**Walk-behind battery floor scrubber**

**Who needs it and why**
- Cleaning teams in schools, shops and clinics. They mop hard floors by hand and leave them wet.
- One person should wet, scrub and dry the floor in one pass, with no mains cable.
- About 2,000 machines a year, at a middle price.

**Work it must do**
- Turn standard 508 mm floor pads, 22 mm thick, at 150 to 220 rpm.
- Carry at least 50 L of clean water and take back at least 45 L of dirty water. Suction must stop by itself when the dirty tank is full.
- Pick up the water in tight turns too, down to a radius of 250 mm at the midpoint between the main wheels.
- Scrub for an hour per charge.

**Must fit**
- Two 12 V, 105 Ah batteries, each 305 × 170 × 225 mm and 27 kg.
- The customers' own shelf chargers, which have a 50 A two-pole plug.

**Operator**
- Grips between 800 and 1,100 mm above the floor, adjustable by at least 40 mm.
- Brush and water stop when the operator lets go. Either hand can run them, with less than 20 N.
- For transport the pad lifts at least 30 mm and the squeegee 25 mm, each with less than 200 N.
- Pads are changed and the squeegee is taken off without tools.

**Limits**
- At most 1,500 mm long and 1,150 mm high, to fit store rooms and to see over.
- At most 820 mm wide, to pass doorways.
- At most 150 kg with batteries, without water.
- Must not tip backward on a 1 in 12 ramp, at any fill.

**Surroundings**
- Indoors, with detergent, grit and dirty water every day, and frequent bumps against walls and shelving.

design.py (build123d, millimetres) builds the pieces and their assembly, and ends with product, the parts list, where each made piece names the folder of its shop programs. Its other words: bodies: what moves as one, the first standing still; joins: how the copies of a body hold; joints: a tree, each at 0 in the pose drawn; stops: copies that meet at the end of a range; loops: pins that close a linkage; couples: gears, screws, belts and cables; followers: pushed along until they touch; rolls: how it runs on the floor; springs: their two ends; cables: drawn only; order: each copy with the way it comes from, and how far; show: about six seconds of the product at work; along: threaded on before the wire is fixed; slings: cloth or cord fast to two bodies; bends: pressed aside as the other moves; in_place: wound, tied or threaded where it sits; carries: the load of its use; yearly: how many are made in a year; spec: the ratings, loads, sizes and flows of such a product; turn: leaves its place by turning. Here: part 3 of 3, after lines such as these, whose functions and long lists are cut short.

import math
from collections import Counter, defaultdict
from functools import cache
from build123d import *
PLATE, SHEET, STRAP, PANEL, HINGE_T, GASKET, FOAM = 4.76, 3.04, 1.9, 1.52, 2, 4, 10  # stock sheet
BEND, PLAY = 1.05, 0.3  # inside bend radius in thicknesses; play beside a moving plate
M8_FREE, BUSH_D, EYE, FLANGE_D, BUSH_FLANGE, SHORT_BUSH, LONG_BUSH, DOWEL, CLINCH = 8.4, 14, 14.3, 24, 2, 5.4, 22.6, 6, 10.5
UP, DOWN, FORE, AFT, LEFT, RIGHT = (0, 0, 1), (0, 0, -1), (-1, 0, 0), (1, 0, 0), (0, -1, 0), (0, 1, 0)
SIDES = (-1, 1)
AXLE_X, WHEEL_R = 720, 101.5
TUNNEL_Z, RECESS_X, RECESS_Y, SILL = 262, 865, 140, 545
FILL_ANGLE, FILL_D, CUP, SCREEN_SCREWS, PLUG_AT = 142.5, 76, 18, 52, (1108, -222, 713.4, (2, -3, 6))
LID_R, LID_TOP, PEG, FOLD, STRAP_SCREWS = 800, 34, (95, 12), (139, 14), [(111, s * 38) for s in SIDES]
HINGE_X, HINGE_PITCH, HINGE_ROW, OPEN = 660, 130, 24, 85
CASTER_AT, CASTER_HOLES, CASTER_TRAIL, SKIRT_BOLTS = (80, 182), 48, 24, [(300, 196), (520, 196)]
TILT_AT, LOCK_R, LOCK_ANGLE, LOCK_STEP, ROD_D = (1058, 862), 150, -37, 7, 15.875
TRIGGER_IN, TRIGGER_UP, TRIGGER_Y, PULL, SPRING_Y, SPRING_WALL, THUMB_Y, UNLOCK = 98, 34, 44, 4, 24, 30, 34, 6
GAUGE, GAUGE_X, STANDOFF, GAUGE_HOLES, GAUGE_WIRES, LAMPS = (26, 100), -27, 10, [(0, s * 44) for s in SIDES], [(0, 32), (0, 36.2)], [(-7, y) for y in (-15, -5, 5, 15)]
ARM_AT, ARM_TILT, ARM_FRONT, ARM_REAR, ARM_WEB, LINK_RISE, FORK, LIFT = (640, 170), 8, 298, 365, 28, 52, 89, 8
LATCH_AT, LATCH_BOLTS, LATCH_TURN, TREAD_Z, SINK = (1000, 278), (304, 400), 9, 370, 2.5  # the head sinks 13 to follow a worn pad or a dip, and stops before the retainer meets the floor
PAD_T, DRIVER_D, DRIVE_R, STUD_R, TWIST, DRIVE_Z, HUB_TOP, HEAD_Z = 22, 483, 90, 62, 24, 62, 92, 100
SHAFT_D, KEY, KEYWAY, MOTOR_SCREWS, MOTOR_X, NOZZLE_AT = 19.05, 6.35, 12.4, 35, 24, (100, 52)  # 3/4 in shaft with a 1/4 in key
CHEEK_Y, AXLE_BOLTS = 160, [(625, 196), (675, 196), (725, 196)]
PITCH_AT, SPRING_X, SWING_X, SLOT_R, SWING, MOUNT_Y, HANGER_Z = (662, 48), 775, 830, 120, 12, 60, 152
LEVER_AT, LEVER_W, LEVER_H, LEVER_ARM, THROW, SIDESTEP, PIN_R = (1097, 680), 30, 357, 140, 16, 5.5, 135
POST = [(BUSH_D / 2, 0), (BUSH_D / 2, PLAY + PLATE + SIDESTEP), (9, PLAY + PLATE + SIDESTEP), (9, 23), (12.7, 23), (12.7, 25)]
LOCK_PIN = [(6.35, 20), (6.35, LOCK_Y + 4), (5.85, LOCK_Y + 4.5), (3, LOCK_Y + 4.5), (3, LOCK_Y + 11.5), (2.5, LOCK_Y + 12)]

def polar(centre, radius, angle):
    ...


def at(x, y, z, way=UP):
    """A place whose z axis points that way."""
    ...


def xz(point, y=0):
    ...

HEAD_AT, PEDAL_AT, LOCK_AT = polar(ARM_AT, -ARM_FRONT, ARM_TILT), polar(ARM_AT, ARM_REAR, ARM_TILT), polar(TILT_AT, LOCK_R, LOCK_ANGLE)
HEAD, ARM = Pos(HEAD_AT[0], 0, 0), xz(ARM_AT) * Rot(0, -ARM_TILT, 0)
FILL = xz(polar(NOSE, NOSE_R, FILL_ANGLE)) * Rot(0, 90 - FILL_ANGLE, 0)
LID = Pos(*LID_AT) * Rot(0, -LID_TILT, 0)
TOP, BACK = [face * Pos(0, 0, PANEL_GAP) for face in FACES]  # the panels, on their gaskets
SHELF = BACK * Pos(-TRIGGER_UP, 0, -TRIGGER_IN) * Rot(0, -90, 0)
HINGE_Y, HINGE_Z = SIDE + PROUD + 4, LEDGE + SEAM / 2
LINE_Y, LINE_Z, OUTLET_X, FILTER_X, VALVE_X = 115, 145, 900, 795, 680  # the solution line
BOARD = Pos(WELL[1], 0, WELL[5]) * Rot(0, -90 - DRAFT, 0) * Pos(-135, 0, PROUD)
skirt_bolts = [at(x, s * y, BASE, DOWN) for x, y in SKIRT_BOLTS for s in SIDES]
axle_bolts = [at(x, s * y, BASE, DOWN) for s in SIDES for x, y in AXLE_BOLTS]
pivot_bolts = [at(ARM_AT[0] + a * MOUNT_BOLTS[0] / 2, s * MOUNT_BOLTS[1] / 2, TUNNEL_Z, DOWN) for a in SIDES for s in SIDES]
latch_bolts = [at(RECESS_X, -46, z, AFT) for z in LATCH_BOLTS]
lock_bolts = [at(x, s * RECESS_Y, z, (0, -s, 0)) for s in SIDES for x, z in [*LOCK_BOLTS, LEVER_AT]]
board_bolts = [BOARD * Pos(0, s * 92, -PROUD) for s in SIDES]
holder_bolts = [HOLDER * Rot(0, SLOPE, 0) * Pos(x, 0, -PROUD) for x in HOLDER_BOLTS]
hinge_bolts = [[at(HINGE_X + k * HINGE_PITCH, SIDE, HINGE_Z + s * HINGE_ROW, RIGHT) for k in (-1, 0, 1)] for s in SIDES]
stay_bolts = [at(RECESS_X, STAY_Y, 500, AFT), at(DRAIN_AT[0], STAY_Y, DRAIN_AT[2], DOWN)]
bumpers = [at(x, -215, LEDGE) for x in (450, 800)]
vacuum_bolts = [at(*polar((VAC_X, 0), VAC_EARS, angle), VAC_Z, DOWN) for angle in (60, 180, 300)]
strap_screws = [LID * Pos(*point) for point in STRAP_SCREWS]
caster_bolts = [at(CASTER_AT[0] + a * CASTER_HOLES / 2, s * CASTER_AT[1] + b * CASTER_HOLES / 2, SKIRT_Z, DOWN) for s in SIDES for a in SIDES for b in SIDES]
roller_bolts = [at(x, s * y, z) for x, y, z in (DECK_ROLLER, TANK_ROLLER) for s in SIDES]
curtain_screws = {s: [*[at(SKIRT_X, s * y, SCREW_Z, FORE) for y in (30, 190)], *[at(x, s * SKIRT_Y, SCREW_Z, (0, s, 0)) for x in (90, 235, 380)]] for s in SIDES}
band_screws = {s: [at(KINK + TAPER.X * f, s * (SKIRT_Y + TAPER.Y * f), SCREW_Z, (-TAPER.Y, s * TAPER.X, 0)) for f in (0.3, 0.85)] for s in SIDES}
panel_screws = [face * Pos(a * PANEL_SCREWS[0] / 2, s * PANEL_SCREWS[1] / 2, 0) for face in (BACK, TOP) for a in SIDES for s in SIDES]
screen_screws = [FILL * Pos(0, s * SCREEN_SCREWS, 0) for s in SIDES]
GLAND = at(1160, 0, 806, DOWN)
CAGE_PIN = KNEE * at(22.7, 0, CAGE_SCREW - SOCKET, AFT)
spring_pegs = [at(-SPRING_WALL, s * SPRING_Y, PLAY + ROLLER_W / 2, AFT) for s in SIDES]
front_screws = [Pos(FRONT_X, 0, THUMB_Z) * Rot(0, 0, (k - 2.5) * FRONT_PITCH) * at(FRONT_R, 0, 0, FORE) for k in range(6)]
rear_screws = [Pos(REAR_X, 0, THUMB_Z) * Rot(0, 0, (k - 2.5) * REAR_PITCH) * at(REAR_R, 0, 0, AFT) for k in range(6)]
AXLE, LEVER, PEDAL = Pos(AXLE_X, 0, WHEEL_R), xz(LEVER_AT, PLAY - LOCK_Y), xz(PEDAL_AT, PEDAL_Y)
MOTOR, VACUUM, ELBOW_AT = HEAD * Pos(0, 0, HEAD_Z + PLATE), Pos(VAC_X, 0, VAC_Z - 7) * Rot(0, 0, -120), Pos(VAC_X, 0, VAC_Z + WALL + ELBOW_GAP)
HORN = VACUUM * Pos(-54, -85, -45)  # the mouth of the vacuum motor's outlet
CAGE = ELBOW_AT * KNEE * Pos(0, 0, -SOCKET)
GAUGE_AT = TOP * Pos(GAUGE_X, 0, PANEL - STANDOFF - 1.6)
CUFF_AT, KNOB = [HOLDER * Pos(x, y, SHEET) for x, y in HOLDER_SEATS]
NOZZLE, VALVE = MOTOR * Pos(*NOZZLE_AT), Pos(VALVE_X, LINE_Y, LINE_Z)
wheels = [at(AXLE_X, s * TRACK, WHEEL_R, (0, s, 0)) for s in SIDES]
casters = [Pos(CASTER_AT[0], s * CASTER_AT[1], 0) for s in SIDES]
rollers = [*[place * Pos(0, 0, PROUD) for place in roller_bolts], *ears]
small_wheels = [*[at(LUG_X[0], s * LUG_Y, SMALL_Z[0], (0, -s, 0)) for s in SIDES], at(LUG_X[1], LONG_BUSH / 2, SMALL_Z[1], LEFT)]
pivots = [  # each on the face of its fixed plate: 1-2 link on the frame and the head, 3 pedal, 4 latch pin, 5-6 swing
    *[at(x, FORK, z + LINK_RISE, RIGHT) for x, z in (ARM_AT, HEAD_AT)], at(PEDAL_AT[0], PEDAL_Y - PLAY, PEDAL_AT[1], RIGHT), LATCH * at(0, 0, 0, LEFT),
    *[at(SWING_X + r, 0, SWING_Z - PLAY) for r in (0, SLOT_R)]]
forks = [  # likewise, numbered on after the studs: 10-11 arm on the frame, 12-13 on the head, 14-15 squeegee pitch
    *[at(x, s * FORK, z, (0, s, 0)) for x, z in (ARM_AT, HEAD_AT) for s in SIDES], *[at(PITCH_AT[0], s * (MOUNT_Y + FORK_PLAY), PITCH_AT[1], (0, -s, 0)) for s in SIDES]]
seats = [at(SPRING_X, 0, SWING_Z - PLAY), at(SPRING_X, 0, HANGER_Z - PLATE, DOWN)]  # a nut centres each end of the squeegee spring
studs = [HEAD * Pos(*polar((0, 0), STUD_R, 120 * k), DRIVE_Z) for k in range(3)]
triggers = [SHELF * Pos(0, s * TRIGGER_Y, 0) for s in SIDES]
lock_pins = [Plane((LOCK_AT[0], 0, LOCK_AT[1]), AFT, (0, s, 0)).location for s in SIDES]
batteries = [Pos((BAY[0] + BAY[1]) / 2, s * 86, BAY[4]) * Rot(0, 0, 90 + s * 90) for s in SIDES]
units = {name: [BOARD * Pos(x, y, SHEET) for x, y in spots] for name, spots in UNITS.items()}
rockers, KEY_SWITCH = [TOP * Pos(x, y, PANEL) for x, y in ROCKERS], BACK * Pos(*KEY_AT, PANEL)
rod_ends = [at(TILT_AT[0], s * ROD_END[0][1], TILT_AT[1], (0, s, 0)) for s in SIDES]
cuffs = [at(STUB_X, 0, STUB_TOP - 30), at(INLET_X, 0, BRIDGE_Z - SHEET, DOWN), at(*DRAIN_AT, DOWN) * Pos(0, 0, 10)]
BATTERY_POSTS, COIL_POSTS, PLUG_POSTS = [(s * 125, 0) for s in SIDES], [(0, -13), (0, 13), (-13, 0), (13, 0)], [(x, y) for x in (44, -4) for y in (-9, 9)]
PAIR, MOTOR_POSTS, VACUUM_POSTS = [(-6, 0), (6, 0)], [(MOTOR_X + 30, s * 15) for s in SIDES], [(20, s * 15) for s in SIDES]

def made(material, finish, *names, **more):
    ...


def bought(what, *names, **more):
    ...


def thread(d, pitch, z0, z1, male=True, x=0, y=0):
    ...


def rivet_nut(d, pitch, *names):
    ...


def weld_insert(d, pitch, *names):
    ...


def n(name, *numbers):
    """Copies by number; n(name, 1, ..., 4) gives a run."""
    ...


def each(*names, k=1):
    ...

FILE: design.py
def stack(*numbers):
    """The bush, screw and nut of each of these pivots."""
    bushes = n("Pivot bush", 1, ..., len(pivots + studs)) + n("Fork bush", 1, ..., len(forks))
    return [copy for k in numbers for copy in (bushes[k - 1], *each("Pivot screw", "Pivot nut", k=k))]


def spot(place, *local):
    return list((place * Pos(*local) if local else place).position)


def way(place, local=UP):
    return [round(v, 6) for v in (place * Pos(*local)).position - place.position]


def joint(name, kind, parent, child, place, local=UP, **more):
    return {"name": name, "type": kind, "on": parent, "moves": child, "at": spot(place), "axis": way(place, local), **more}

def put(copies, direction=UP, travel=60, **more):
    return {"put": [copies] if isinstance(copies, str) else copies, "from": list(direction), "travel": travel, **more}


def led(copies, *moves, **more):
    return {"put": [copies] if isinstance(copies, str) else copies, "path": [list(move) for move in moves], **more}


def fit(name, places, first=1, travel=45, sign=1):
    """Copies that each come in along their own axis; those that share it come in one step."""
    steps = {}
    for k, place in enumerate(places, first):
        steps.setdefault(tuple(way(place, (0, 0, sign))), []).append(f"{name}-{k}")
    return [put(copies, direction, travel) for direction, copies in steps.items()]


def bolted(*numbers):
    places = pivots + studs + forks
    return [put(stack(k)[part], way(places[k - 1], side), travel) for part, (side, travel) in enumerate(((UP, 12), (UP, 28), (DOWN, 16))) for k in numbers]


def group(name, *steps):
    return {"group": name, "steps": list(steps)}


def lead(colour, d, *points):
    """A wire or hose through points (body, place, x, y, z)."""
    spots = [Vector(spot(place, *local)) for _, place, *local in points]
    ways = [list((b - a).normalized()) for a, b in zip(spots[:1] + spots, spots[1:] + spots[-1:])]
    return {"d": d, "finish": colour, "through": [[point[0], list(p), w] for point, p, w in zip(points, spots, ways)]}


def via(*points, body="frame"):
    return [(body, Pos(*p)) for p in points]


GREY, BLACK, RED, STEEL, POWDER = "#4a4f52 plastic", "black plastic", "#c0281e plastic", "stainless steel", "black paint"
S235, INOX = "mild steel S235", "stainless steel 304"
battery_plus, battery_minus, plus, minus = [(owner, units["connector"][0], *p, 22) for owner, p in zip(("plug", "plug", "frame", "frame"), PLUG_POSTS)]
brush_k, vacuum_k = [[("frame", place, *p, 52) for p in COIL_POSTS] for place in units["contactor"]]
brush_f, vacuum_f, control_f = [[("frame", place, *p, 24) for p in PAIR] for place in units["breaker"]]
water_s, brush_s, vacuum_s = [[("console", place, *p, -28) for p in PAIR] for place in rockers]
key_s = [("console", KEY_SWITCH, *p, -36) for p in PAIR]
trigger_s, gauge = [("console", SHELF, -19, s * 4, 16) for s in SIDES], [("console", GAUGE_AT, *p, 0) for p in GAUGE_WIRES]
cells, coil = [[("frame", place, *p, 225) for p in BATTERY_POSTS] for place in batteries], [("frame", VALVE, *p, 56) for p in PAIR]
OVER = {s: [("console", SHELF, x, s * 4, z) for x, z in ((22, 14), (12, 27), (-17, 28))] for s in SIDES}  # over the triggers
ROUND = {s: [("console", SHELF, 45, s * 68, z) for z in (14, -22)] for s in SIDES}  # round their bracket
DOWNWARD = [("console", GLAND, 0, 0, -30), ("console", GLAND, 0, 0, 35), *via((1060, 45, 690), (930, 26, 560))]
FORWARD = [*DOWNWARD, *via((800, 26, 560), (600, 40, 555), (480, 70, 548), (400, 70, 520), (385, 0, 470))]  # over the batteries to the contactor plate

product = {
    "name": "Walk-behind battery floor scrubber",
    "yearly": 2000,
    "pieces": {
        **made("HDPE", GREY, "Solution tank", "Recovery tank", "Skirt housing", "Console"),
        **made("copolyester", "clear", "Lid"),
        **made("PP", BLACK, "Fill screen", "Fill cover", "Float elbow", "Pad driver", "Pad retainer", "Wheel hub"),
        **made("PET", "clear", "Gauge window"),
        **made("ABS", BLACK, "Hose adapter"),
        **made("PP", RED, "Hubcap"),
        **made("PA6-GF30", RED, "Trigger"),
        **made("TPU", "light grey plastic", "Roller", "Squeegee wheel"),
        **made("TPE", "light grey rubber", "Tyre"),
        **made("aluminium A380", "aluminium", "Drive plate"),
        **made("aluminium A356", "aluminium", "Squeegee housing"),
        **made(S235, POWDER, "Lift arm", "Guide link", "Mounting plate", "Pivot bracket", "Motor bracket", "Pedal latch", "Latch bracket", "Left axle bracket", "Right axle bracket", "Squeegee hanger", "Axle",
               "Squeegee mount", "Swing plate", "Lift lever", "Lock plate", "Adapter bridge", "Hose holder", "Switch panel", "Rear panel", "Trigger bracket"),
        **made(S235, "zinc steel", "Contactor plate", "Bearing spacer"),
        **made(INOX, STEEL, "Front strap", "Rear strap", "Wheel lug", "Lock tube", "Console spacer", "Squeegee spring", "Adapter spring", "Lever spring", "Lock spring", "Trigger spring"),
        **made("stainless steel 303", STEEL, "Console rod", "Lever post", "Lock pin"),
        **made("sintered bronze", "bronze", "Pivot bush", "Fork bush", "Roller bush"),
        **made("rubber CR", "#b5432f rubber", "Front blade", "Rear blade"),
        **made("rubber CR", "black rubber", "Left curtain", "Right curtain", "Lid hinge"),
        **made("rubber EPDM", "grey rubber", "Left band", "Right band"),
        **made("foam", "black foam", "Lid gasket", "Motor seal", "Adapter seal", "Elbow gasket", "Panel gasket"),
        **made("FR4", "green", "Gauge board"),
        **bought("ISO4017 M8x16", "Wheel screw", "Seat screw"),
        **bought("ISO4017 M8x20", "Skirt screw", "Axle screw", "Bracket screw", "Drive screw", "Retainer screw", "Lock plate screw"),
        **bought("ISO4017 M8x25", "Pivot screw"), **bought("ISO4017 M8x35", "Roller screw"), **bought("ISO4017 M8x40", "Lug screw", "Lever screw", "Deck roller screw"), **bought("ISO4017 M10x20", "Motor screw"),
        **bought("ISO4017 M6x16", "Hinge screw", "Stay screw", "Caster screw", "Plate screw", "Holder screw", "Rod screw"), **bought("ISO4017 M6x70 A2", "Vacuum screw"),
        **bought("ISO4017 M5x25 A2", "Elbow screw"), **bought("ISO4017 M5x16 A2", "Valve screw"), **bought("ISO4762 M5x25", "Thumb pin"),
        **bought("ISO7045 M3x16", "Switch screw"), **bought("ISO7045 M3x6", "Board screw"), **bought("ISO7045 M5x6", "Unit screw"), **bought("STANDOFF M3x10", "Standoff"),
        **bought("TAPPING 4.2x16", "Lid screw"), **bought("TAPPING 4.2x13", "Panel screw"), **bought("TAPPING 4.8x22", "Band screw"), **bought("TAPPING 3.5x9.5 A2", "Cage screw"),
        **bought("ISO7040 M8", "Pivot nut", "Retainer nut", "Seat nut", "Lug nut"), **bought("ISO10511 M5x0.8 A2", "Elbow nut"),
        **bought("ISO2338 6x16", "Lever stop"), **bought("ISO2338 6x10", "Lever catch", "Trigger pin"), **bought("BEARING 6004", "Outer ring", "Inner ring"),
        **weld_insert(8, 1.25, "Tank insert M8"), **weld_insert(6, 1, "Tank insert M6", "Recovery insert"), **rivet_nut(8, 1.25, "Roller insert"), **rivet_nut(6, 1, "Caster insert"),
        **bought("large washer 8.4 x 24 x 2", "Skirt washer", "Wheel washer", material=INOX, finish=STEEL), **bought("heavy washer 8.4 x 25 x 4", "Drive washer", material=INOX, finish=STEEL),
        **bought("wafer-head tapping screw 4.8 x 13", "Curtain screw", material=INOX, finish=STEEL, threads=[thread(4.8, -1.6, 0, -13)]),
        **bought("countersunk tapping screw 3.5 x 13", "Screen screw", material=INOX, finish=STEEL, threads=[thread(3.5, -1.3, 1, -10)]),
        **bought("wing screw M6 x 14", "Thumb screw", material=INOX, finish=BLACK, grams=6, threads=[thread(6, 1, 0, -14)]),
        **bought("wing knob M8 x 20", "Squeegee knob", material=INOX, finish=BLACK, grams=25, threads=[thread(8, 1.25, 0, -20)]),
        **bought("swivel caster 76 mm, 90 kg", "Caster plate", "Caster fork", material=S235, finish="zinc steel"), **bought("swivel caster 76 mm, 90 kg", "Caster wheel", material="PA6", finish="grey plastic"),
        **bought("continuous hinge 320 x 70 x 2", "Fixed hinge leaf", "Moving hinge leaf", material=INOX, finish=STEEL),
        **bought("webbing strap 25 x 2 with two eyelets", "Tank stay", material="fabric", finish="black fabric"), **bought("large washer 6.4 x 18 x 1.6", "Stay washer", "Rod washer", material=INOX, finish=STEEL),
        **bought("bonded sealing washer 5 x 12, EPDM on stainless", "Sealing washer", material=INOX, finish=STEEL), **bought("rubber hose elbow 36", "Exhaust elbow", material="rubber EPDM", finish="black rubber"),
        **bought("self-clinching nut M8", "Clinch nut", material=S235, finish="zinc steel", threads=[thread(8, 1.25, -2.2, 5.5, False)]),
        **bought("bumper 20 x 3 with M6 stud", "Tank bumper", material="PA6", finish=BLACK, threads=[thread(6, 1, 0, -10)]),
        **bought("self-adhesive tread pad 76 x 50", "Pedal pad", material="rubber", finish="black rubber"),
        **bought("expanding plug 25", "Fill plug", material="rubber EPDM", finish="black rubber"), **bought("expanding plug 38", "Drain plug", material="rubber EPDM", finish="black rubber"),
        **bought("hole plug 10", "Hole cap", material="LDPE", finish=BLACK), **bought("vinyl grip for 30 x 5 bar", "Lever grip", material="TPE", finish=RED),
        **bought("hose cuff 38", "Hose cuff", material="TPE", finish=BLACK), **bought("hose cuff 38 with collar", "Drain cuff", material="TPE", finish=BLACK),
        **bought("spin-weld tank barb 38", "Drain barb", material="HDPE", finish=BLACK),
        **bought("spin-weld tank elbow with 12 barb", "Outlet elbow", "Sight elbow", material="HDPE", finish=BLACK), **bought("push-in elbow with 12 barb", "Nozzle", material="PP", finish=BLACK),
        **bought("hose 12 x 17", "Solution hose", material="rubber EPDM", finish="black rubber"), **bought("clear hose 12 x 17", "Sight tube", material="TPE", finish="clear"),
        **bought("ear clamp 17", "Hose clamp", material=INOX, finish=STEEL), **bought("ear clamp 43", "Exhaust clamp", material=INOX, finish=STEEL), **bought("in-line strainer, 12 barbs", "Filter", material="PP", finish="white plastic"),
        **bought("solenoid valve 24 V 8 W with flow adjuster", "Valve", material="PA6", finish=BLACK, threads=[{**thread(5, 0.8, 0, 0, False), "from": [s * 11, CHEEK_Y - LINE_Y, 0], "to": [s * 11, CHEEK_Y - LINE_Y - 14, 0]} for s in SIDES]),
        **bought("solenoid valve 24 V 8 W with flow adjuster", "Valve stem", material="acetal", finish="white plastic"),
        **bought("friction knob with flexible shaft", "Flow control", "Flow knob", material="PA6", finish=BLACK),
        **bought("ball float shut-off 40", "Float cage", material="PP", finish="white plastic"), **bought("ball float shut-off 40", "Float ball", material="PP", finish=RED, grams=15),
        **bought("two-stage bypass vacuum motor 24 V 450 W", "Vacuum motor", material="aluminium A380", finish="zinc steel", grams=2300),
        **bought("gear motor 24 V 560 W 200 rpm", "Brush motor", material="aluminium A380", finish=POWDER, grams=11000, threads=[thread(10, 1.5, 0, 20, False, *polar((0, 0), MOTOR_SCREWS, 45 + 90 * k)) for k in range(4)]),
        **bought("gear motor 24 V 560 W 200 rpm", "Motor shaft", material="steel C45", finish="steel", threads=[thread(8, 1.25, DRIVE_Z + 1, DRIVE_Z + 24, False)]),
        **bought("parallel key 6.35 x 25", "Key", material="steel C45", finish="steel"), **bought("non-woven floor pad 508", "Pad", material="felt", finish="#a83232 felt", grams=250),
        **bought("deep-cycle battery 12 V 105 Ah, group 27", "Battery", material="PP", finish=BLACK, grams=27000),
        **bought("contactor 24 V 80 A with coil diode", "Contactor", material="PA6", finish="zinc steel", grams=300), **bought("circuit breaker 35 A", "Motor breaker", material="PA6", finish=BLACK),
        **bought("two-pole battery connector 50 A", "Main connector", "Battery plug", material="PC", finish=RED), **bought("circuit breaker 12 A", "Control breaker", material="PA6", finish=BLACK),
        **bought("snap-in rocker switch 24 V 20 A", "Rocker switch", material="PA6", finish=BLACK), **bought("snap-in key switch 24 V 15 A", "Key switch", material="zinc", finish="chrome"),
        **bought("microswitch 24 V 10 A", "Trigger switch", "Switch button", material="PA6", finish=BLACK), **bought("snap-in cable gland 20", "Cable gland", material="PA6", finish=BLACK),
    },

    "bodies": {
        "frame": n("Solution tank"),
        "tank": [*each("Recovery tank", "Moving hinge leaf", "Lid gasket", "Lid hinge", "Motor seal", "Vacuum motor", "Exhaust elbow", "Exhaust clamp", "Elbow gasket", "Float elbow", "Float cage", "Cage screw", "Drain barb"),
                 *n("Recovery insert", 1, ..., 7), *n("Hinge screw", 4, 5, 6), *each("Stay screw", "Stay washer", k=2), *n("Lid screw", 1, 2), *n("Vacuum screw", 1, 2, 3), *n("Hose cuff", 3),
                 *[copy for name in ("Sealing washer", "Elbow screw", "Elbow nut") for copy in n(name, 1, ..., 4)]],
        "plug": n("Battery plug"), "lid": n("Lid"), "float": n("Float ball"), "cover": n("Fill cover"), "knob": n("Flow knob"), "stem": n("Valve stem"),
        **{f"wheel {k}": [*each("Wheel hub", "Tyre", "Hubcap", k=k), *n("Outer ring", k, k + 2)] for k in (1, 2)},
        **{f"{name.lower()} {k}": n(name, k) for name, count in (("Caster fork", 2), ("Caster wheel", 2), ("Roller", 6), ("Squeegee wheel", 3), ("Trigger", 2)) for k in range(1, count + 1)},
        "arm": [*n("Lift arm"), *stack(3)], "link": n("Guide link"), "pedal": each("Pedal latch", "Pedal pad"),
        "head": [*each("Motor bracket", "Brush motor", "Nozzle"), *n("Motor screw", 1, ..., 4), *stack(2, 12, 13)],
        "brush": [*each("Motor shaft", "Key", "Drive plate", "Drive washer", "Drive screw", "Pad driver", "Pad", "Pad retainer", "Retainer screw", "Retainer nut"), *stack(7, 8, 9)],
        "mount": [*each("Squeegee mount", "Seat screw", "Seat nut"), *stack(5, 6)],
        "squeegee": [*each("Swing plate", "Squeegee housing", "Front blade", "Rear blade", "Front strap", "Rear strap", "Hose cuff"), *n("Thumb screw", 1, ..., 12), *n("Squeegee knob", 1, 2),
                     *n("Wheel lug", 1, 2, 3), *n("Lug screw", 1, 2, 3), *n("Lug nut", 1, 2, 3), *n("Roller bush", 5, ..., 9), *n("Roller screw", 1, 2)],
        "lever": each("Lift lever", "Lever grip"),
        "console": [*each("Console", "Console rod", "Lock tube", "Lock spring", "Switch panel", "Rear panel", "Trigger bracket", "Trigger switch", "Key switch", "Gauge board", "Gauge window", "Cable gland"),
                    *n("Panel screw", 1, ..., 8), *n("Trigger pin", 1, ..., 4), *n("Rocker switch", 1, 2, 3), *n("Roller bush", 10, 11), *n("Roller screw", 3, 4), *n("Clinch nut", 1, 2),
                    *[copy for name in ("Console spacer", "Trigger spring", "Switch screw", "Standoff", "Board screw", "Panel gasket", "Rod washer", "Rod screw") for copy in n(name, 1, 2)]],
        **{f"lock {k}": each("Lock pin", "Thumb pin", k=k) for k in (1, 2)}, "button": n("Switch button"),
    },
    "joins": [[a, b, kind] for kind, pairs in {
        "crimp": [(n("Roller insert", 1, ..., 4) + n("Caster insert", 1, ..., 8), "Skirt housing-1"), (n("Hose clamp", 1, 3), "Solution hose-1"), (n("Hose clamp", 2, 4), "Solution hose-2"),
                  (n("Hose clamp", 5), "Sight tube-1"), (n("Exhaust clamp"), "Exhaust elbow-1"), (n("Clinch nut", 1, 2), "Trigger bracket-1")],
        "snap": [(n("Hole cap", 1, 2), "Skirt housing-1"), (n("Cable gland"), "Console-1"), (n("Key switch"), "Rear panel-1"), (n("Rocker switch", 1, 2, 3), "Switch panel-1"), (n("Flow control"), "Hose holder-1"),
                 *[(n("Hubcap", k), f"Wheel hub-{k}") for k in (1, 2)]],
        "weld": [(each("Left axle bracket", "Right axle bracket", "Squeegee hanger"), "Axle-1"), (n("Wheel lug", 1, 2), "Front strap-1"), (n("Wheel lug", 3), "Rear strap-1"),  # MIG and TIG
                 (n("Pivot bracket"), "Mounting plate-1"), (n("Trigger bracket"), "Rear panel-1"),  # spot welds
                 (n("Tank insert M8", 1, ..., 22) + n("Tank insert M6", 1, ..., 10) + n("Outlet elbow") + n("Sight elbow", 1, 2), "Solution tank-1"),
                 (n("Recovery insert", 1, ..., 7) + n("Drain barb"), "Recovery tank-1")],  # spin welds
        "glue": [(n("Motor seal"), "Vacuum motor-1"), (n("Adapter seal"), "Hose adapter-1"), (n("Pedal pad"), "Pedal latch-1"),
                 (n("Left band"), "Left curtain-1"), (n("Right band"), "Right curtain-1"), ([*n("Panel gasket"), *n("Gauge window")], "Switch panel-1"), (n("Panel gasket", 2), "Rear panel-1")],
        "overmould": [(n("Tyre", k), f"Wheel hub-{k}") for k in (1, 2)],
        "rests": [(n("Battery", 1, 2), "Solution tank-1")],
        "press": [(n("Fill plug"), "Solution tank-1"), (n("Exhaust elbow"), "Vacuum motor-1"), (n("Lid hinge"), "Lid-1"), (n("Nozzle"), "Motor bracket-1"),
                  *[(n("Outer ring", k, k + 2), f"Wheel hub-{k}") for k in (1, 2)], (n("Lever grip"), "Lift lever-1"), (n("Lever stop", 1, 2) + n("Lever catch"), "Lock plate-1"),
                  (each("Console rod", "Lock tube"), "Console-1"), (n("Trigger pin", 1, ..., 4), "Trigger bracket-1"), (n("Standoff", 1, 2), "Switch panel-1"),
                  (n("Drain cuff"), "Hose holder-1"), (n("Drain plug"), "Drain cuff-1"), (n("Retainer nut"), "Pad driver-1"), (n("Retainer screw"), "Pad retainer-1"), (n("Sight elbow", 1, 2), "Sight tube-1"),
                  (each("Outlet elbow", "Filter"), "Solution hose-1"), (each("Filter", "Valve"), "Solution hose-2"),
                  *[(n("Hose cuff", k), other) for k, other in enumerate(each("Squeegee housing", "Hose adapter", "Drain barb"), 1)]],
    }.items() for copies, b in pairs for a in copies],
    "joints": [
        *[joint(f"wheel {k}", "hinge", "frame", f"wheel {k}", xz((AXLE_X, WHEEL_R), place.position.Y), RIGHT) for k, place in enumerate(wheels, 1)],
        *[joint(f"swivel {k}", "hinge", "frame", f"caster fork {k}", place * Pos(0, 0, 85)) for k, place in enumerate(casters, 1)],
        *[joint(f"caster {k}", "hinge", f"caster fork {k}", f"caster wheel {k}", place * Pos(CASTER_TRAIL, 0, 38), RIGHT) for k, place in enumerate(casters, 1)],
        joint("lift", "hinge", "frame", "arm", xz(ARM_AT), RIGHT, range=[-SINK, LIFT], holds_by="load"),
        joint("level", "hinge", "arm", "head", xz(HEAD_AT), RIGHT),
        joint("guide", "hinge", "frame", "link", xz(ARM_AT, FORK) * Pos(0, 0, LINK_RISE), RIGHT),
        joint("latch", "hinge", "arm", "pedal", PEDAL, RIGHT, range=[0, LATCH_TURN], after={"lift": LIFT}, holds_by="hand"),
        joint("brush", "hinge", "head", "brush", MOTOR),
        joint("lever", "turn-slide", "frame", "lever", LEVER, RIGHT, range={"slide": [0, SIDESTEP], "turn": [0, THROW]}, after={"lever.slide": SIDESTEP}, holds_by=["Lift lever-1", "Lever catch-1"]),
        joint("pitch", "hinge", "frame", "mount", xz(PITCH_AT), LEFT),
        joint("swing", "hinge", "mount", "squeegee", pivots[4], range=[-SWING, SWING], holds_by="load"),
        *[joint(f"roller {k}", "hinge", "frame" if k < 5 else "squeegee", f"roller {k}", place) for k, place in enumerate(rollers, 1)],
        *[joint(f"squeegee wheel {k}", "hinge", "squeegee", f"squeegee wheel {k}", Pos(place.position), RIGHT) for k, place in enumerate(small_wheels, 1)],
        joint("tilt", "hinge", "frame", "console", xz(TILT_AT), RIGHT, range=[-1.2, 2 * LOCK_STEP + 1.2], after={"lock 1": UNLOCK, "lock 2": UNLOCK}, holds_by=["Lock pin-1", "Lock plate-1"]),
        *[joint(f"lock {k}", "slide", "console", f"lock {k}", place, DOWN, range=[0, UNLOCK]) for k, place in enumerate(lock_pins, 1)],
        *[joint(f"trigger {k}", "hinge", "console", f"trigger {k}", place, local, range=[0, PULL]) for k, place, local in zip((1, 2), triggers, (UP, DOWN))],
        joint("button", "slide", "console", "button", SHELF, FORE, range=[0, 3.1]),
        joint("tip", "hinge", "frame", "tank", Pos(HINGE_X, HINGE_Y, HINGE_Z), FORE, range=[0, OPEN], holds_by="hand"),
        joint("lid", "hinge", "tank", "lid", LID * xz(FOLD), RIGHT, range=[0, 72], flexes="Lid hinge-1", holds_by="hand"),
        joint("float", "slide", "tank", "float", CAGE, range=[0, 49.8], holds_by="load"),
        joint("cover", "slide", "frame", "cover", FILL, range=[0, 40], loose=True),
        joint("plug", "slide", "frame", "plug", units["connector"][0], AFT, range=[0, 120], after={"tip": OPEN}, comes_out=True, holds_by="hand"),  # pulled off, it cuts the batteries from the machine and goes into the charger
        joint("flow", "hinge", "frame", "knob", KNOB, range=[0, 90], holds_by=["Flow knob-1", "Flow control-1"]),
        joint("stem", "hinge", "frame", "stem", VALVE, range=[0, 90]),
    ],
    "stops": [{"joint": name, "at": value, "between": between} for name, value, *between in [
        *[("lift", end, "Pedal latch-1", "Pivot bush-4") for end in (-SINK, LIFT)], *[("swing", s * SWING, "Swing plate-1", "Pivot bush-6") for s in SIDES],
        *[("lever.turn", (k - 1) * THROW, "Lift lever-1", f"Lever stop-{k}") for k in (1, 2)], *[(f"trigger {k}", 0, f"Trigger-{k}", f"Trigger pin-{k + 2}") for k in (1, 2)]]],
    "loops": [{"between": ["link", "head"], "at": spot(pivots[1]), "axis": RIGHT}],
    "couples": [{"follows": "pitch", "drive": "lever.turn", "ratio": 0.5, "cable": True}, {"follows": "stem", "drive": "flow", "ratio": 1, "cable": True}],
    "followers": [{"joint": "button", "between": ["Switch button-1", "Trigger-1", "Trigger-2"], "toward": -1}],
    "rolls": {"along": FORE, "wheels": [*[[f"wheel {k}", f"Tyre-{k}"] for k in (1, 2)], *[[f"caster {k}", f"Caster wheel-{k}"] for k in (1, 2)]]},
    "bends": [["Lid gasket-1", "Lid-1"]],
    "slings": [["Tank stay-1", "frame", "tank"]],
    "springs": [
        {"copy": "Squeegee spring-1", "from": ["mount", spot(seats[0])], "to": ["frame", spot(seats[1])]},
        {"copy": "Lever spring-1", "from": ["lever", spot(LEVER, 0, PLATE, 0)], "to": ["frame", spot(LEVER, 0, POST[-2][1] - PLAY, 0)]},
        {"copy": "Lock spring-1", "from": ["lock 1", spot(lock_pins[0], 0, 0, LOCK_PIN[0][1])], "to": ["lock 2", spot(lock_pins[1], 0, 0, LOCK_PIN[0][1])]},
        *[{"copy": f"Trigger spring-{k}", "from": ["console", spot(SHELF * place, 0, 0, SHEET)], "to": [f"trigger {k}", spot(SHELF * place, 0, 0, SPRING_WALL)]} for k, place in enumerate(spring_pegs, 1)],
    ],
    "cables": [
        lead("grey plastic", 42, ("squeegee", cuffs[0], 0, 0, 46), ("squeegee", cuffs[0], 0, 0, 110), *via((1095, 20, 420)), ("frame", cuffs[1], 0, 0, 110), ("frame", cuffs[1], 0, 0, 46)),  # suction hose
        lead(BLACK, 42, ("tank", cuffs[2], 0, 0, 46), ("tank", cuffs[2], 0, 0, 62), *via((905, 69, 468), (985, 80, 340), (1110, 110, 300), (1215, 160, 480)), ("frame", CUFF_AT, 0, 0, -90), ("frame", CUFF_AT, 0, 0, -30)),  # drain hose
        lead(BLACK, 42, ("tank", HORN, 0, -30, -50), ("tank", HORN, 0, -30, -90), *via((365, 132, 420), (375, 126, 200))),  # exhaust hose, down to the floor inside the skirt
        lead("black rubber", 17, ("frame", VALVE, -26, 0, 0), ("frame", VALVE, -70, 0, -8), ("head", NOZZLE, 70, 0, 14), ("head", NOZZLE, 14, 0, 14)),  # solution hose to the head
        lead(STEEL, 3, ("lever", LEVER, -LEVER_ARM, PLATE / 2, 0), ("lever", LEVER, -LEVER_ARM, PLATE + 8, 0), ("lever", LEVER, -LEVER_ARM, PLATE + 16, -30), ("mount", pivots[5], 0, 0, 12)),  # lift cable
        lead(BLACK, 7, ("knob", KNOB, 0, 0, -20), *via((1176, 174, 680), (1120, 120, 480), (960, 125, 110), (740, 125, 65)), ("stem", VALVE, 0, 0, -55), ("stem", VALVE, 0, 0, -30)),  # flexible shaft
        lead(RED, 8, cells[0][1], *via((515, -95, 552), (440, -100, 555), (415, -135, 520)), battery_plus), lead(RED, 8, cells[0][0], *via((785, 0, 545)), cells[1][1]),
        lead(BLACK, 8, cells[1][0], *via((530, 0, 545), (500, -70, 548), (430, -80, 552), (410, -112, 520)), battery_minus),
        *[lead(RED, 4, a, *via((405, y, 435)), b) for y, a, b in ((-60, plus, brush_f[0]), (-25, plus, vacuum_f[0]), (-100, plus, control_f[0]), (-30, brush_f[1], brush_k[0]), (70, vacuum_f[1], vacuum_k[0]))],
        *[lead(colour, 4, a, *via((385, s * 20, 450)), ("head", MOTOR, *p, 266)) for colour, a, s, p in zip((RED, BLACK), (brush_k[1], minus), SIDES, MOTOR_POSTS)],
        *[lead(colour, 4, a, *via((340, s * 70, 450), (400, s * 40, 500)), ("tank", VACUUM, *p, -171)) for colour, a, s, p in zip((RED, BLACK), (vacuum_k[1], minus), SIDES, VACUUM_POSTS)],
        *[lead(BLACK, 2.5, a, *via((390, -70, 480)), minus) for a in (brush_k[3], vacuum_k[3])], lead(BLACK, 2.5, coil[0], *via((660, 120, 235), (470, 115, 240), (450, 60, 330), (440, -100, 380)), minus),
        *[lead("white plastic", 2.5, *points) for points in ((vacuum_s[0], *ROUND[1], key_s[1]), (vacuum_s[0], *OVER[1], trigger_s[1]), (brush_s[0], *OVER[-1], trigger_s[0]),
                                                             (brush_s[0], water_s[0]), (vacuum_s[0], gauge[0]))],
        *[lead(colour, 2.5, a, *ROUND[s], *FORWARD, b) for colour, a, s, b in ((BLACK, gauge[1], 1, minus), ("blue plastic", vacuum_s[1], 1, vacuum_k[2]), ("white plastic", brush_s[1], -1, brush_k[2]))],
        lead(RED, 2.5, key_s[0], *FORWARD, control_f[1]), lead("green plastic", 2.5, water_s[1], *ROUND[-1], *DOWNWARD, *via((885, 16, 420), (882, 60, 270), (840, 110, 240)), coil[1]),
    ],
    "order": [
        put("Solution tank-1"), *fit("Tank insert M8", skirt_bolts + axle_bolts + pivot_bolts + latch_bolts + lock_bolts), *fit("Tank insert M6", board_bolts + hinge_bolts[0] + stay_bolts[:1] + bumpers + holder_bolts),
        *fit("Fill screen", [FILL]), *fit("Screen screw", screen_screws), *fit("Fill cover", [FILL]), *fit("Fill plug", [at(*PLUG_AT)]), put(n("Tank bumper", 1, 2)),
        put("Outlet elbow-1", LEFT), put(n("Sight elbow", 1, 2), RIGHT), group("sight", put("Sight tube-1"), put("Hose clamp-5", FORE, 20)), put("@sight", AFT),
        group("lift", put("Lift arm-1"), group("hanger", put("Mounting plate-1"), put("Pivot bracket-1", DOWN)), put("@hanger", UP, 130), put("Motor bracket-1", DOWN, 120), put("Guide link-1", RIGHT), put("Pedal latch-1", RIGHT), put("Pedal pad-1"), put("Latch bracket-1", RIGHT, 120), *bolted(4, 10, 12, 1, 2, 3, 11, 13),
              put(each("Brush motor", "Motor shaft"), UP, 160), put(n("Motor screw", 1, ..., 4), DOWN), put("Nozzle-1"), put("Key-1", AFT, 10), put("Drive plate-1", DOWN), put("Drive washer-1", DOWN), put("Drive screw-1", DOWN)),
        put("@lift", DOWN, 420), *fit("Bracket screw", pivot_bolts + latch_bolts, travel=25),
        put("Solution hose-1", FORE), put(n("Hose clamp", 1, 3), FORE, 80), put("Filter-1", FORE), put("Solution hose-2", FORE), put(n("Hose clamp", 2, 4), FORE, 80), led(each("Valve", "Valve stem"), (-21, 0, 0), (0, 0, -200)),
        group("axle", put("Axle-1"), put("Squeegee hanger-1", LEFT, 320), put("Left axle bracket-1", LEFT, 90), put("Right axle bracket-1", RIGHT, 90), put("Seat screw-2"), put("Seat nut-2", DOWN, 16),
              group("swing", put("Squeegee mount-1"), put("Swing plate-1"), *bolted(5, 6), put("Seat screw-1", DOWN), put("Seat nut-1"), put("Squeegee spring-1")), put("@swing", DOWN, 130), *bolted(14, 15)),
        put("@axle", DOWN, 230), put(n("Axle screw", 1, ..., 6), DOWN, 25), put(n("Valve screw", 1, 2), RIGHT, 25),
        *[step for k, s in zip((1, 2), SIDES) for step in (
            group(f"wheel {k}", put(f"Wheel hub-{k}"), {"put": n("Tyre", k), "in_place": "poured"}, put(each("Outer ring", "Inner ring", k=k), (0, -s, 0)), put(f"Bearing spacer-{k}", (0, s, 0)), put(each("Outer ring", "Inner ring", k=k + 2), (0, s, 0))),
            *[put(copy, (0, s, 0)) for copy in (f"@wheel {k}", *each("Wheel washer", "Wheel screw", "Hubcap", k=k))])],
        group("skirt", put("Skirt housing-1"), *fit("Roller insert", roller_bolts), *fit("Caster insert", caster_bolts), put(n("Hole cap", 1, 2)), *[put(n(name, 1, ..., 4)) for name in ("Roller", "Roller bush", "Deck roller screw")],
              *[put(each("Caster plate", "Caster fork", "Caster wheel", k=k), DOWN) for k in (1, 2)], *fit("Caster screw", caster_bolts, travel=18)),
        put("@skirt", DOWN, 230), put(n("Skirt washer", 1, ..., 4), DOWN, 140), put(n("Skirt screw", 1, ..., 4), DOWN, 150),
        put("Left curtain-1", (-1, -2, 0)), put("Right curtain-1", (-1, 2, 0)), *fit("Curtain screw", curtain_screws[-1] + curtain_screws[1]),
        {"put": n("Left band"), "path": [[0, 0, 100], [-200, -200, 0]]}, {"put": n("Right band"), "path": [[0, 0, 100], [-200, 200, 0]]}, *fit("Band screw", band_screws[-1] + band_screws[1]),

        group("console", put("Console-1"), put("Cable gland-1", DOWN, 100), put("Console rod-1", RIGHT, 280), put("Lock tube-1", RIGHT, 280), put("Lock spring-1", RIGHT, 170), *fit("Lock pin", lock_pins, travel=130), put(n("Thumb pin", 1, 2), AFT),
              put("Console spacer-1", LEFT), put("Console spacer-2", RIGHT),
              group("back", put("Rear panel-1"), put("Trigger bracket-1", way(BACK, DOWN)), led("Panel gasket-2", way(BACK, (0, 0, -30)), way(BACK, (-30, 0, 0)), way(BACK, (0, 0, -130))),
                    *fit("Trigger pin", [SHELF * place for place in spring_pegs], travel=15), put(n("Trigger pin", 3, 4), way(SHELF)), put(n("Clinch nut", 1, 2), way(SHELF, DOWN)),
                    put(each("Trigger switch", "Switch button"), way(SHELF)), put(n("Switch screw", 1, 2), way(SHELF)), put(n("Trigger spring", 1, 2), way(BACK), 15)),
              led("@back", way(BACK, (28, 0, 0)), way(BACK, (0, 0, 150))), *fit("Panel screw", panel_screws[:4]), put("Trigger-1", LEFT, 120), put("Trigger-2", RIGHT, 120),
              *[led(f"Roller bush-{k}", way(SHELF, (0, 0, LONG_BUSH)), way(SHELF, (16, -s * 8, 0)), way(TOP, (0, 0, 90))) for k, s in zip((10, 11), SIDES)], *fit("Roller screw", triggers, 3, 90), put("Key switch-1", way(BACK)),
              group("top", put("Switch panel-1"), put("Panel gasket-1", way(TOP, DOWN)), put([*n("Standoff", 1, 2), *n("Gauge window")], way(TOP)), put("Gauge board-1", way(TOP, DOWN)), put(n("Board screw", 1, 2), way(TOP, DOWN)), put(n("Rocker switch", 1, 2, 3), way(TOP))),
              put("@top", way(TOP)), *fit("Panel screw", panel_screws[4:], 5),
              group("gate", put("Lock plate-1"), put(n("Lever stop", 1, 2) + n("Lever catch"), RIGHT), put("Lift lever-1", RIGHT), put("Lever grip-1", LEFT, 110)), put("@gate", LEFT), put("Lock plate-2", RIGHT),
              *fit("Rod washer", rod_ends), *fit("Rod screw", rod_ends)),
        put("@console", UP, 260), put("Adapter bridge-1", UP, 100), led(n("Lock plate screw", 1, 2), (0, 25, 0), (-200, 0, 0), (0, 0, 200)), led(n("Lock plate screw", 3, 4, 5), (0, -25, 0), (-300, 0, 0), (0, 0, 300)),
        group("post", put("Lever post-1"), put("Lever spring-1", LEFT)), put("@post", RIGHT, 30), put("Lever screw-1", RIGHT),
        put("Hose holder-1", UP, 30), *fit("Holder screw", holder_bolts, travel=20), put(each("Flow control", "Flow knob"), UP, 30), put("Drain cuff-1", UP, 32), put("Drain plug-1", UP, 22),
        put("Adapter spring-1"), put("Hose adapter-1", UP, 90), put("Adapter seal-1"), put("Hose cuff-2", DOWN),
        group("electrics", put("Contactor plate-1"), put(n("Contactor", 1, 2) + n("Motor breaker", 1, 2) + n("Control breaker"), way(BOARD)), put(each("Main connector", "Battery plug"), way(BOARD)),
              put(n("Unit screw", 1, ..., 12), way(BOARD))),
        put("@electrics", way(BOARD, AFT), 200), *fit("Plate screw", board_bolts, travel=25), put(n("Battery", 1, 2), UP, 300),
        group("tank", put("Recovery tank-1"), *fit("Recovery insert", vacuum_bolts + hinge_bolts[1] + stay_bolts[1:]), put("Drain barb-1", DOWN), put("Hose cuff-3", DOWN),
              led("Elbow gasket-1", (0, 0, 10), (250, 0, 0), (0, 0, 250)), led("Float elbow-1", (0, 0, 8), (100, 0, 50), (120, 0, 70), (0, 0, 150)),
              put(n("Sealing washer", 1, ..., 4), DOWN), put(n("Elbow screw", 1, ..., 4), DOWN), led(n("Elbow nut", 1, ..., 4), (0, 0, 14), (280, 0, 0), (0, 0, 250)),
              led(each("Float cage", "Float ball"), way(CAGE, (0, 0, -20)), (0, 62, 0), (0, 0, 300)), *fit("Cage screw", [ELBOW_AT * CAGE_PIN]),
              group("vacuum", put("Vacuum motor-1"), put("Motor seal-1"), group("exhaust", put("Exhaust elbow-1"), put("Exhaust clamp-1", way(HORN, RIGHT), 20)), put("@exhaust", way(HORN, LEFT))),
              put("@vacuum", DOWN, 160), put(n("Vacuum screw", 1, 2, 3), DOWN, 80),
              put("Lid gasket-1"), put("Lid hinge-1"), *fit("Lid screw", strap_screws), put("Lid-1", way(LID))),
        put("@tank", UP, 300), put(each("Fixed hinge leaf", "Moving hinge leaf"), RIGHT), put(n("Hinge screw", 1, ..., 6), RIGHT), put("Tank stay-1", AFT, 400),
        *[led(n(name, k), way(place, (0, 0, 17)), (0, -28, 0), (400, 0, 0)) for k, place in enumerate(stay_bolts, 1) for name in ("Stay washer", "Stay screw")],
        group("driver", put("Pad driver-1"), *bolted(7, 8, 9), put("Retainer nut-1"), put("Pad-1", DOWN), group("retainer", put("Pad retainer-1"), put("Retainer screw-1", DOWN)), put("@retainer", DOWN)),
        put("@driver", DOWN, 100, turn={"at": spot(HEAD), "axis": UP, "angle": TWIST}),
        group("squeegee", put("Squeegee housing-1"), put("Front blade-1", FORE), put("Rear blade-1", AFT),
              group("front strap", put("Front strap-1"), put(n("Wheel lug", 1, 2), FORE)), put("@front strap", FORE), group("rear strap", put("Rear strap-1"), put("Wheel lug-3", AFT)), put("@rear strap", AFT),
              *fit("Thumb screw", front_screws + rear_screws, travel=18), put(n("Roller", 5, 6)), put(n("Roller bush", 5, 6)), put(n("Roller screw", 1, 2)),
              *fit("Squeegee wheel", small_wheels, travel=10), *fit("Roller bush", small_wheels, 7, 26), *fit("Lug screw", small_wheels), *fit("Lug nut", small_wheels, 1, 16, -1), put("Hose cuff-1"), put(n("Squeegee knob", 1, 2))),
        put("@squeegee", AFT, 250),
    ],
    "show": [{"light": True, "seconds": 0.3}, {"move": {"trigger 1": PULL, "trigger 2": PULL}, "seconds": 0.4}, {"move": {"roll": 500, "brush": 1440, "swing": 6}, "seconds": 2.5, "steady": True},
             {"move": {"trigger 1": 0, "trigger 2": 0, "swing": 0, "lever.slide": SIDESTEP}, "seconds": 0.4}, {"move": {"lift": LIFT, "lever.turn": THROW}, "seconds": 1},
             {"move": {"latch": LATCH_TURN, "lever.slide": 0, "lid": 70}, "seconds": 0.8}, {"move": {"lid": 0}, "seconds": 0.5}, {"move": {"tip": OPEN}, "seconds": 1.2}],
    "carries": [{"on": n("Solution tank"), "newtons": 600}],
    "spec": {"volts": 24, "watts": 1020, "size": [1340, 935, 1040], "grams": 128000,
             "flows": [{"of": "water", "bar": 0.05, "in": [OUTLET_X, RECESS_Y + 5, LINE_Z], "out": spot(VALVE, -38, 0, 0), "open": {"flow": 0}, "shut": {"flow": 90}, "bore": 6}]},
}
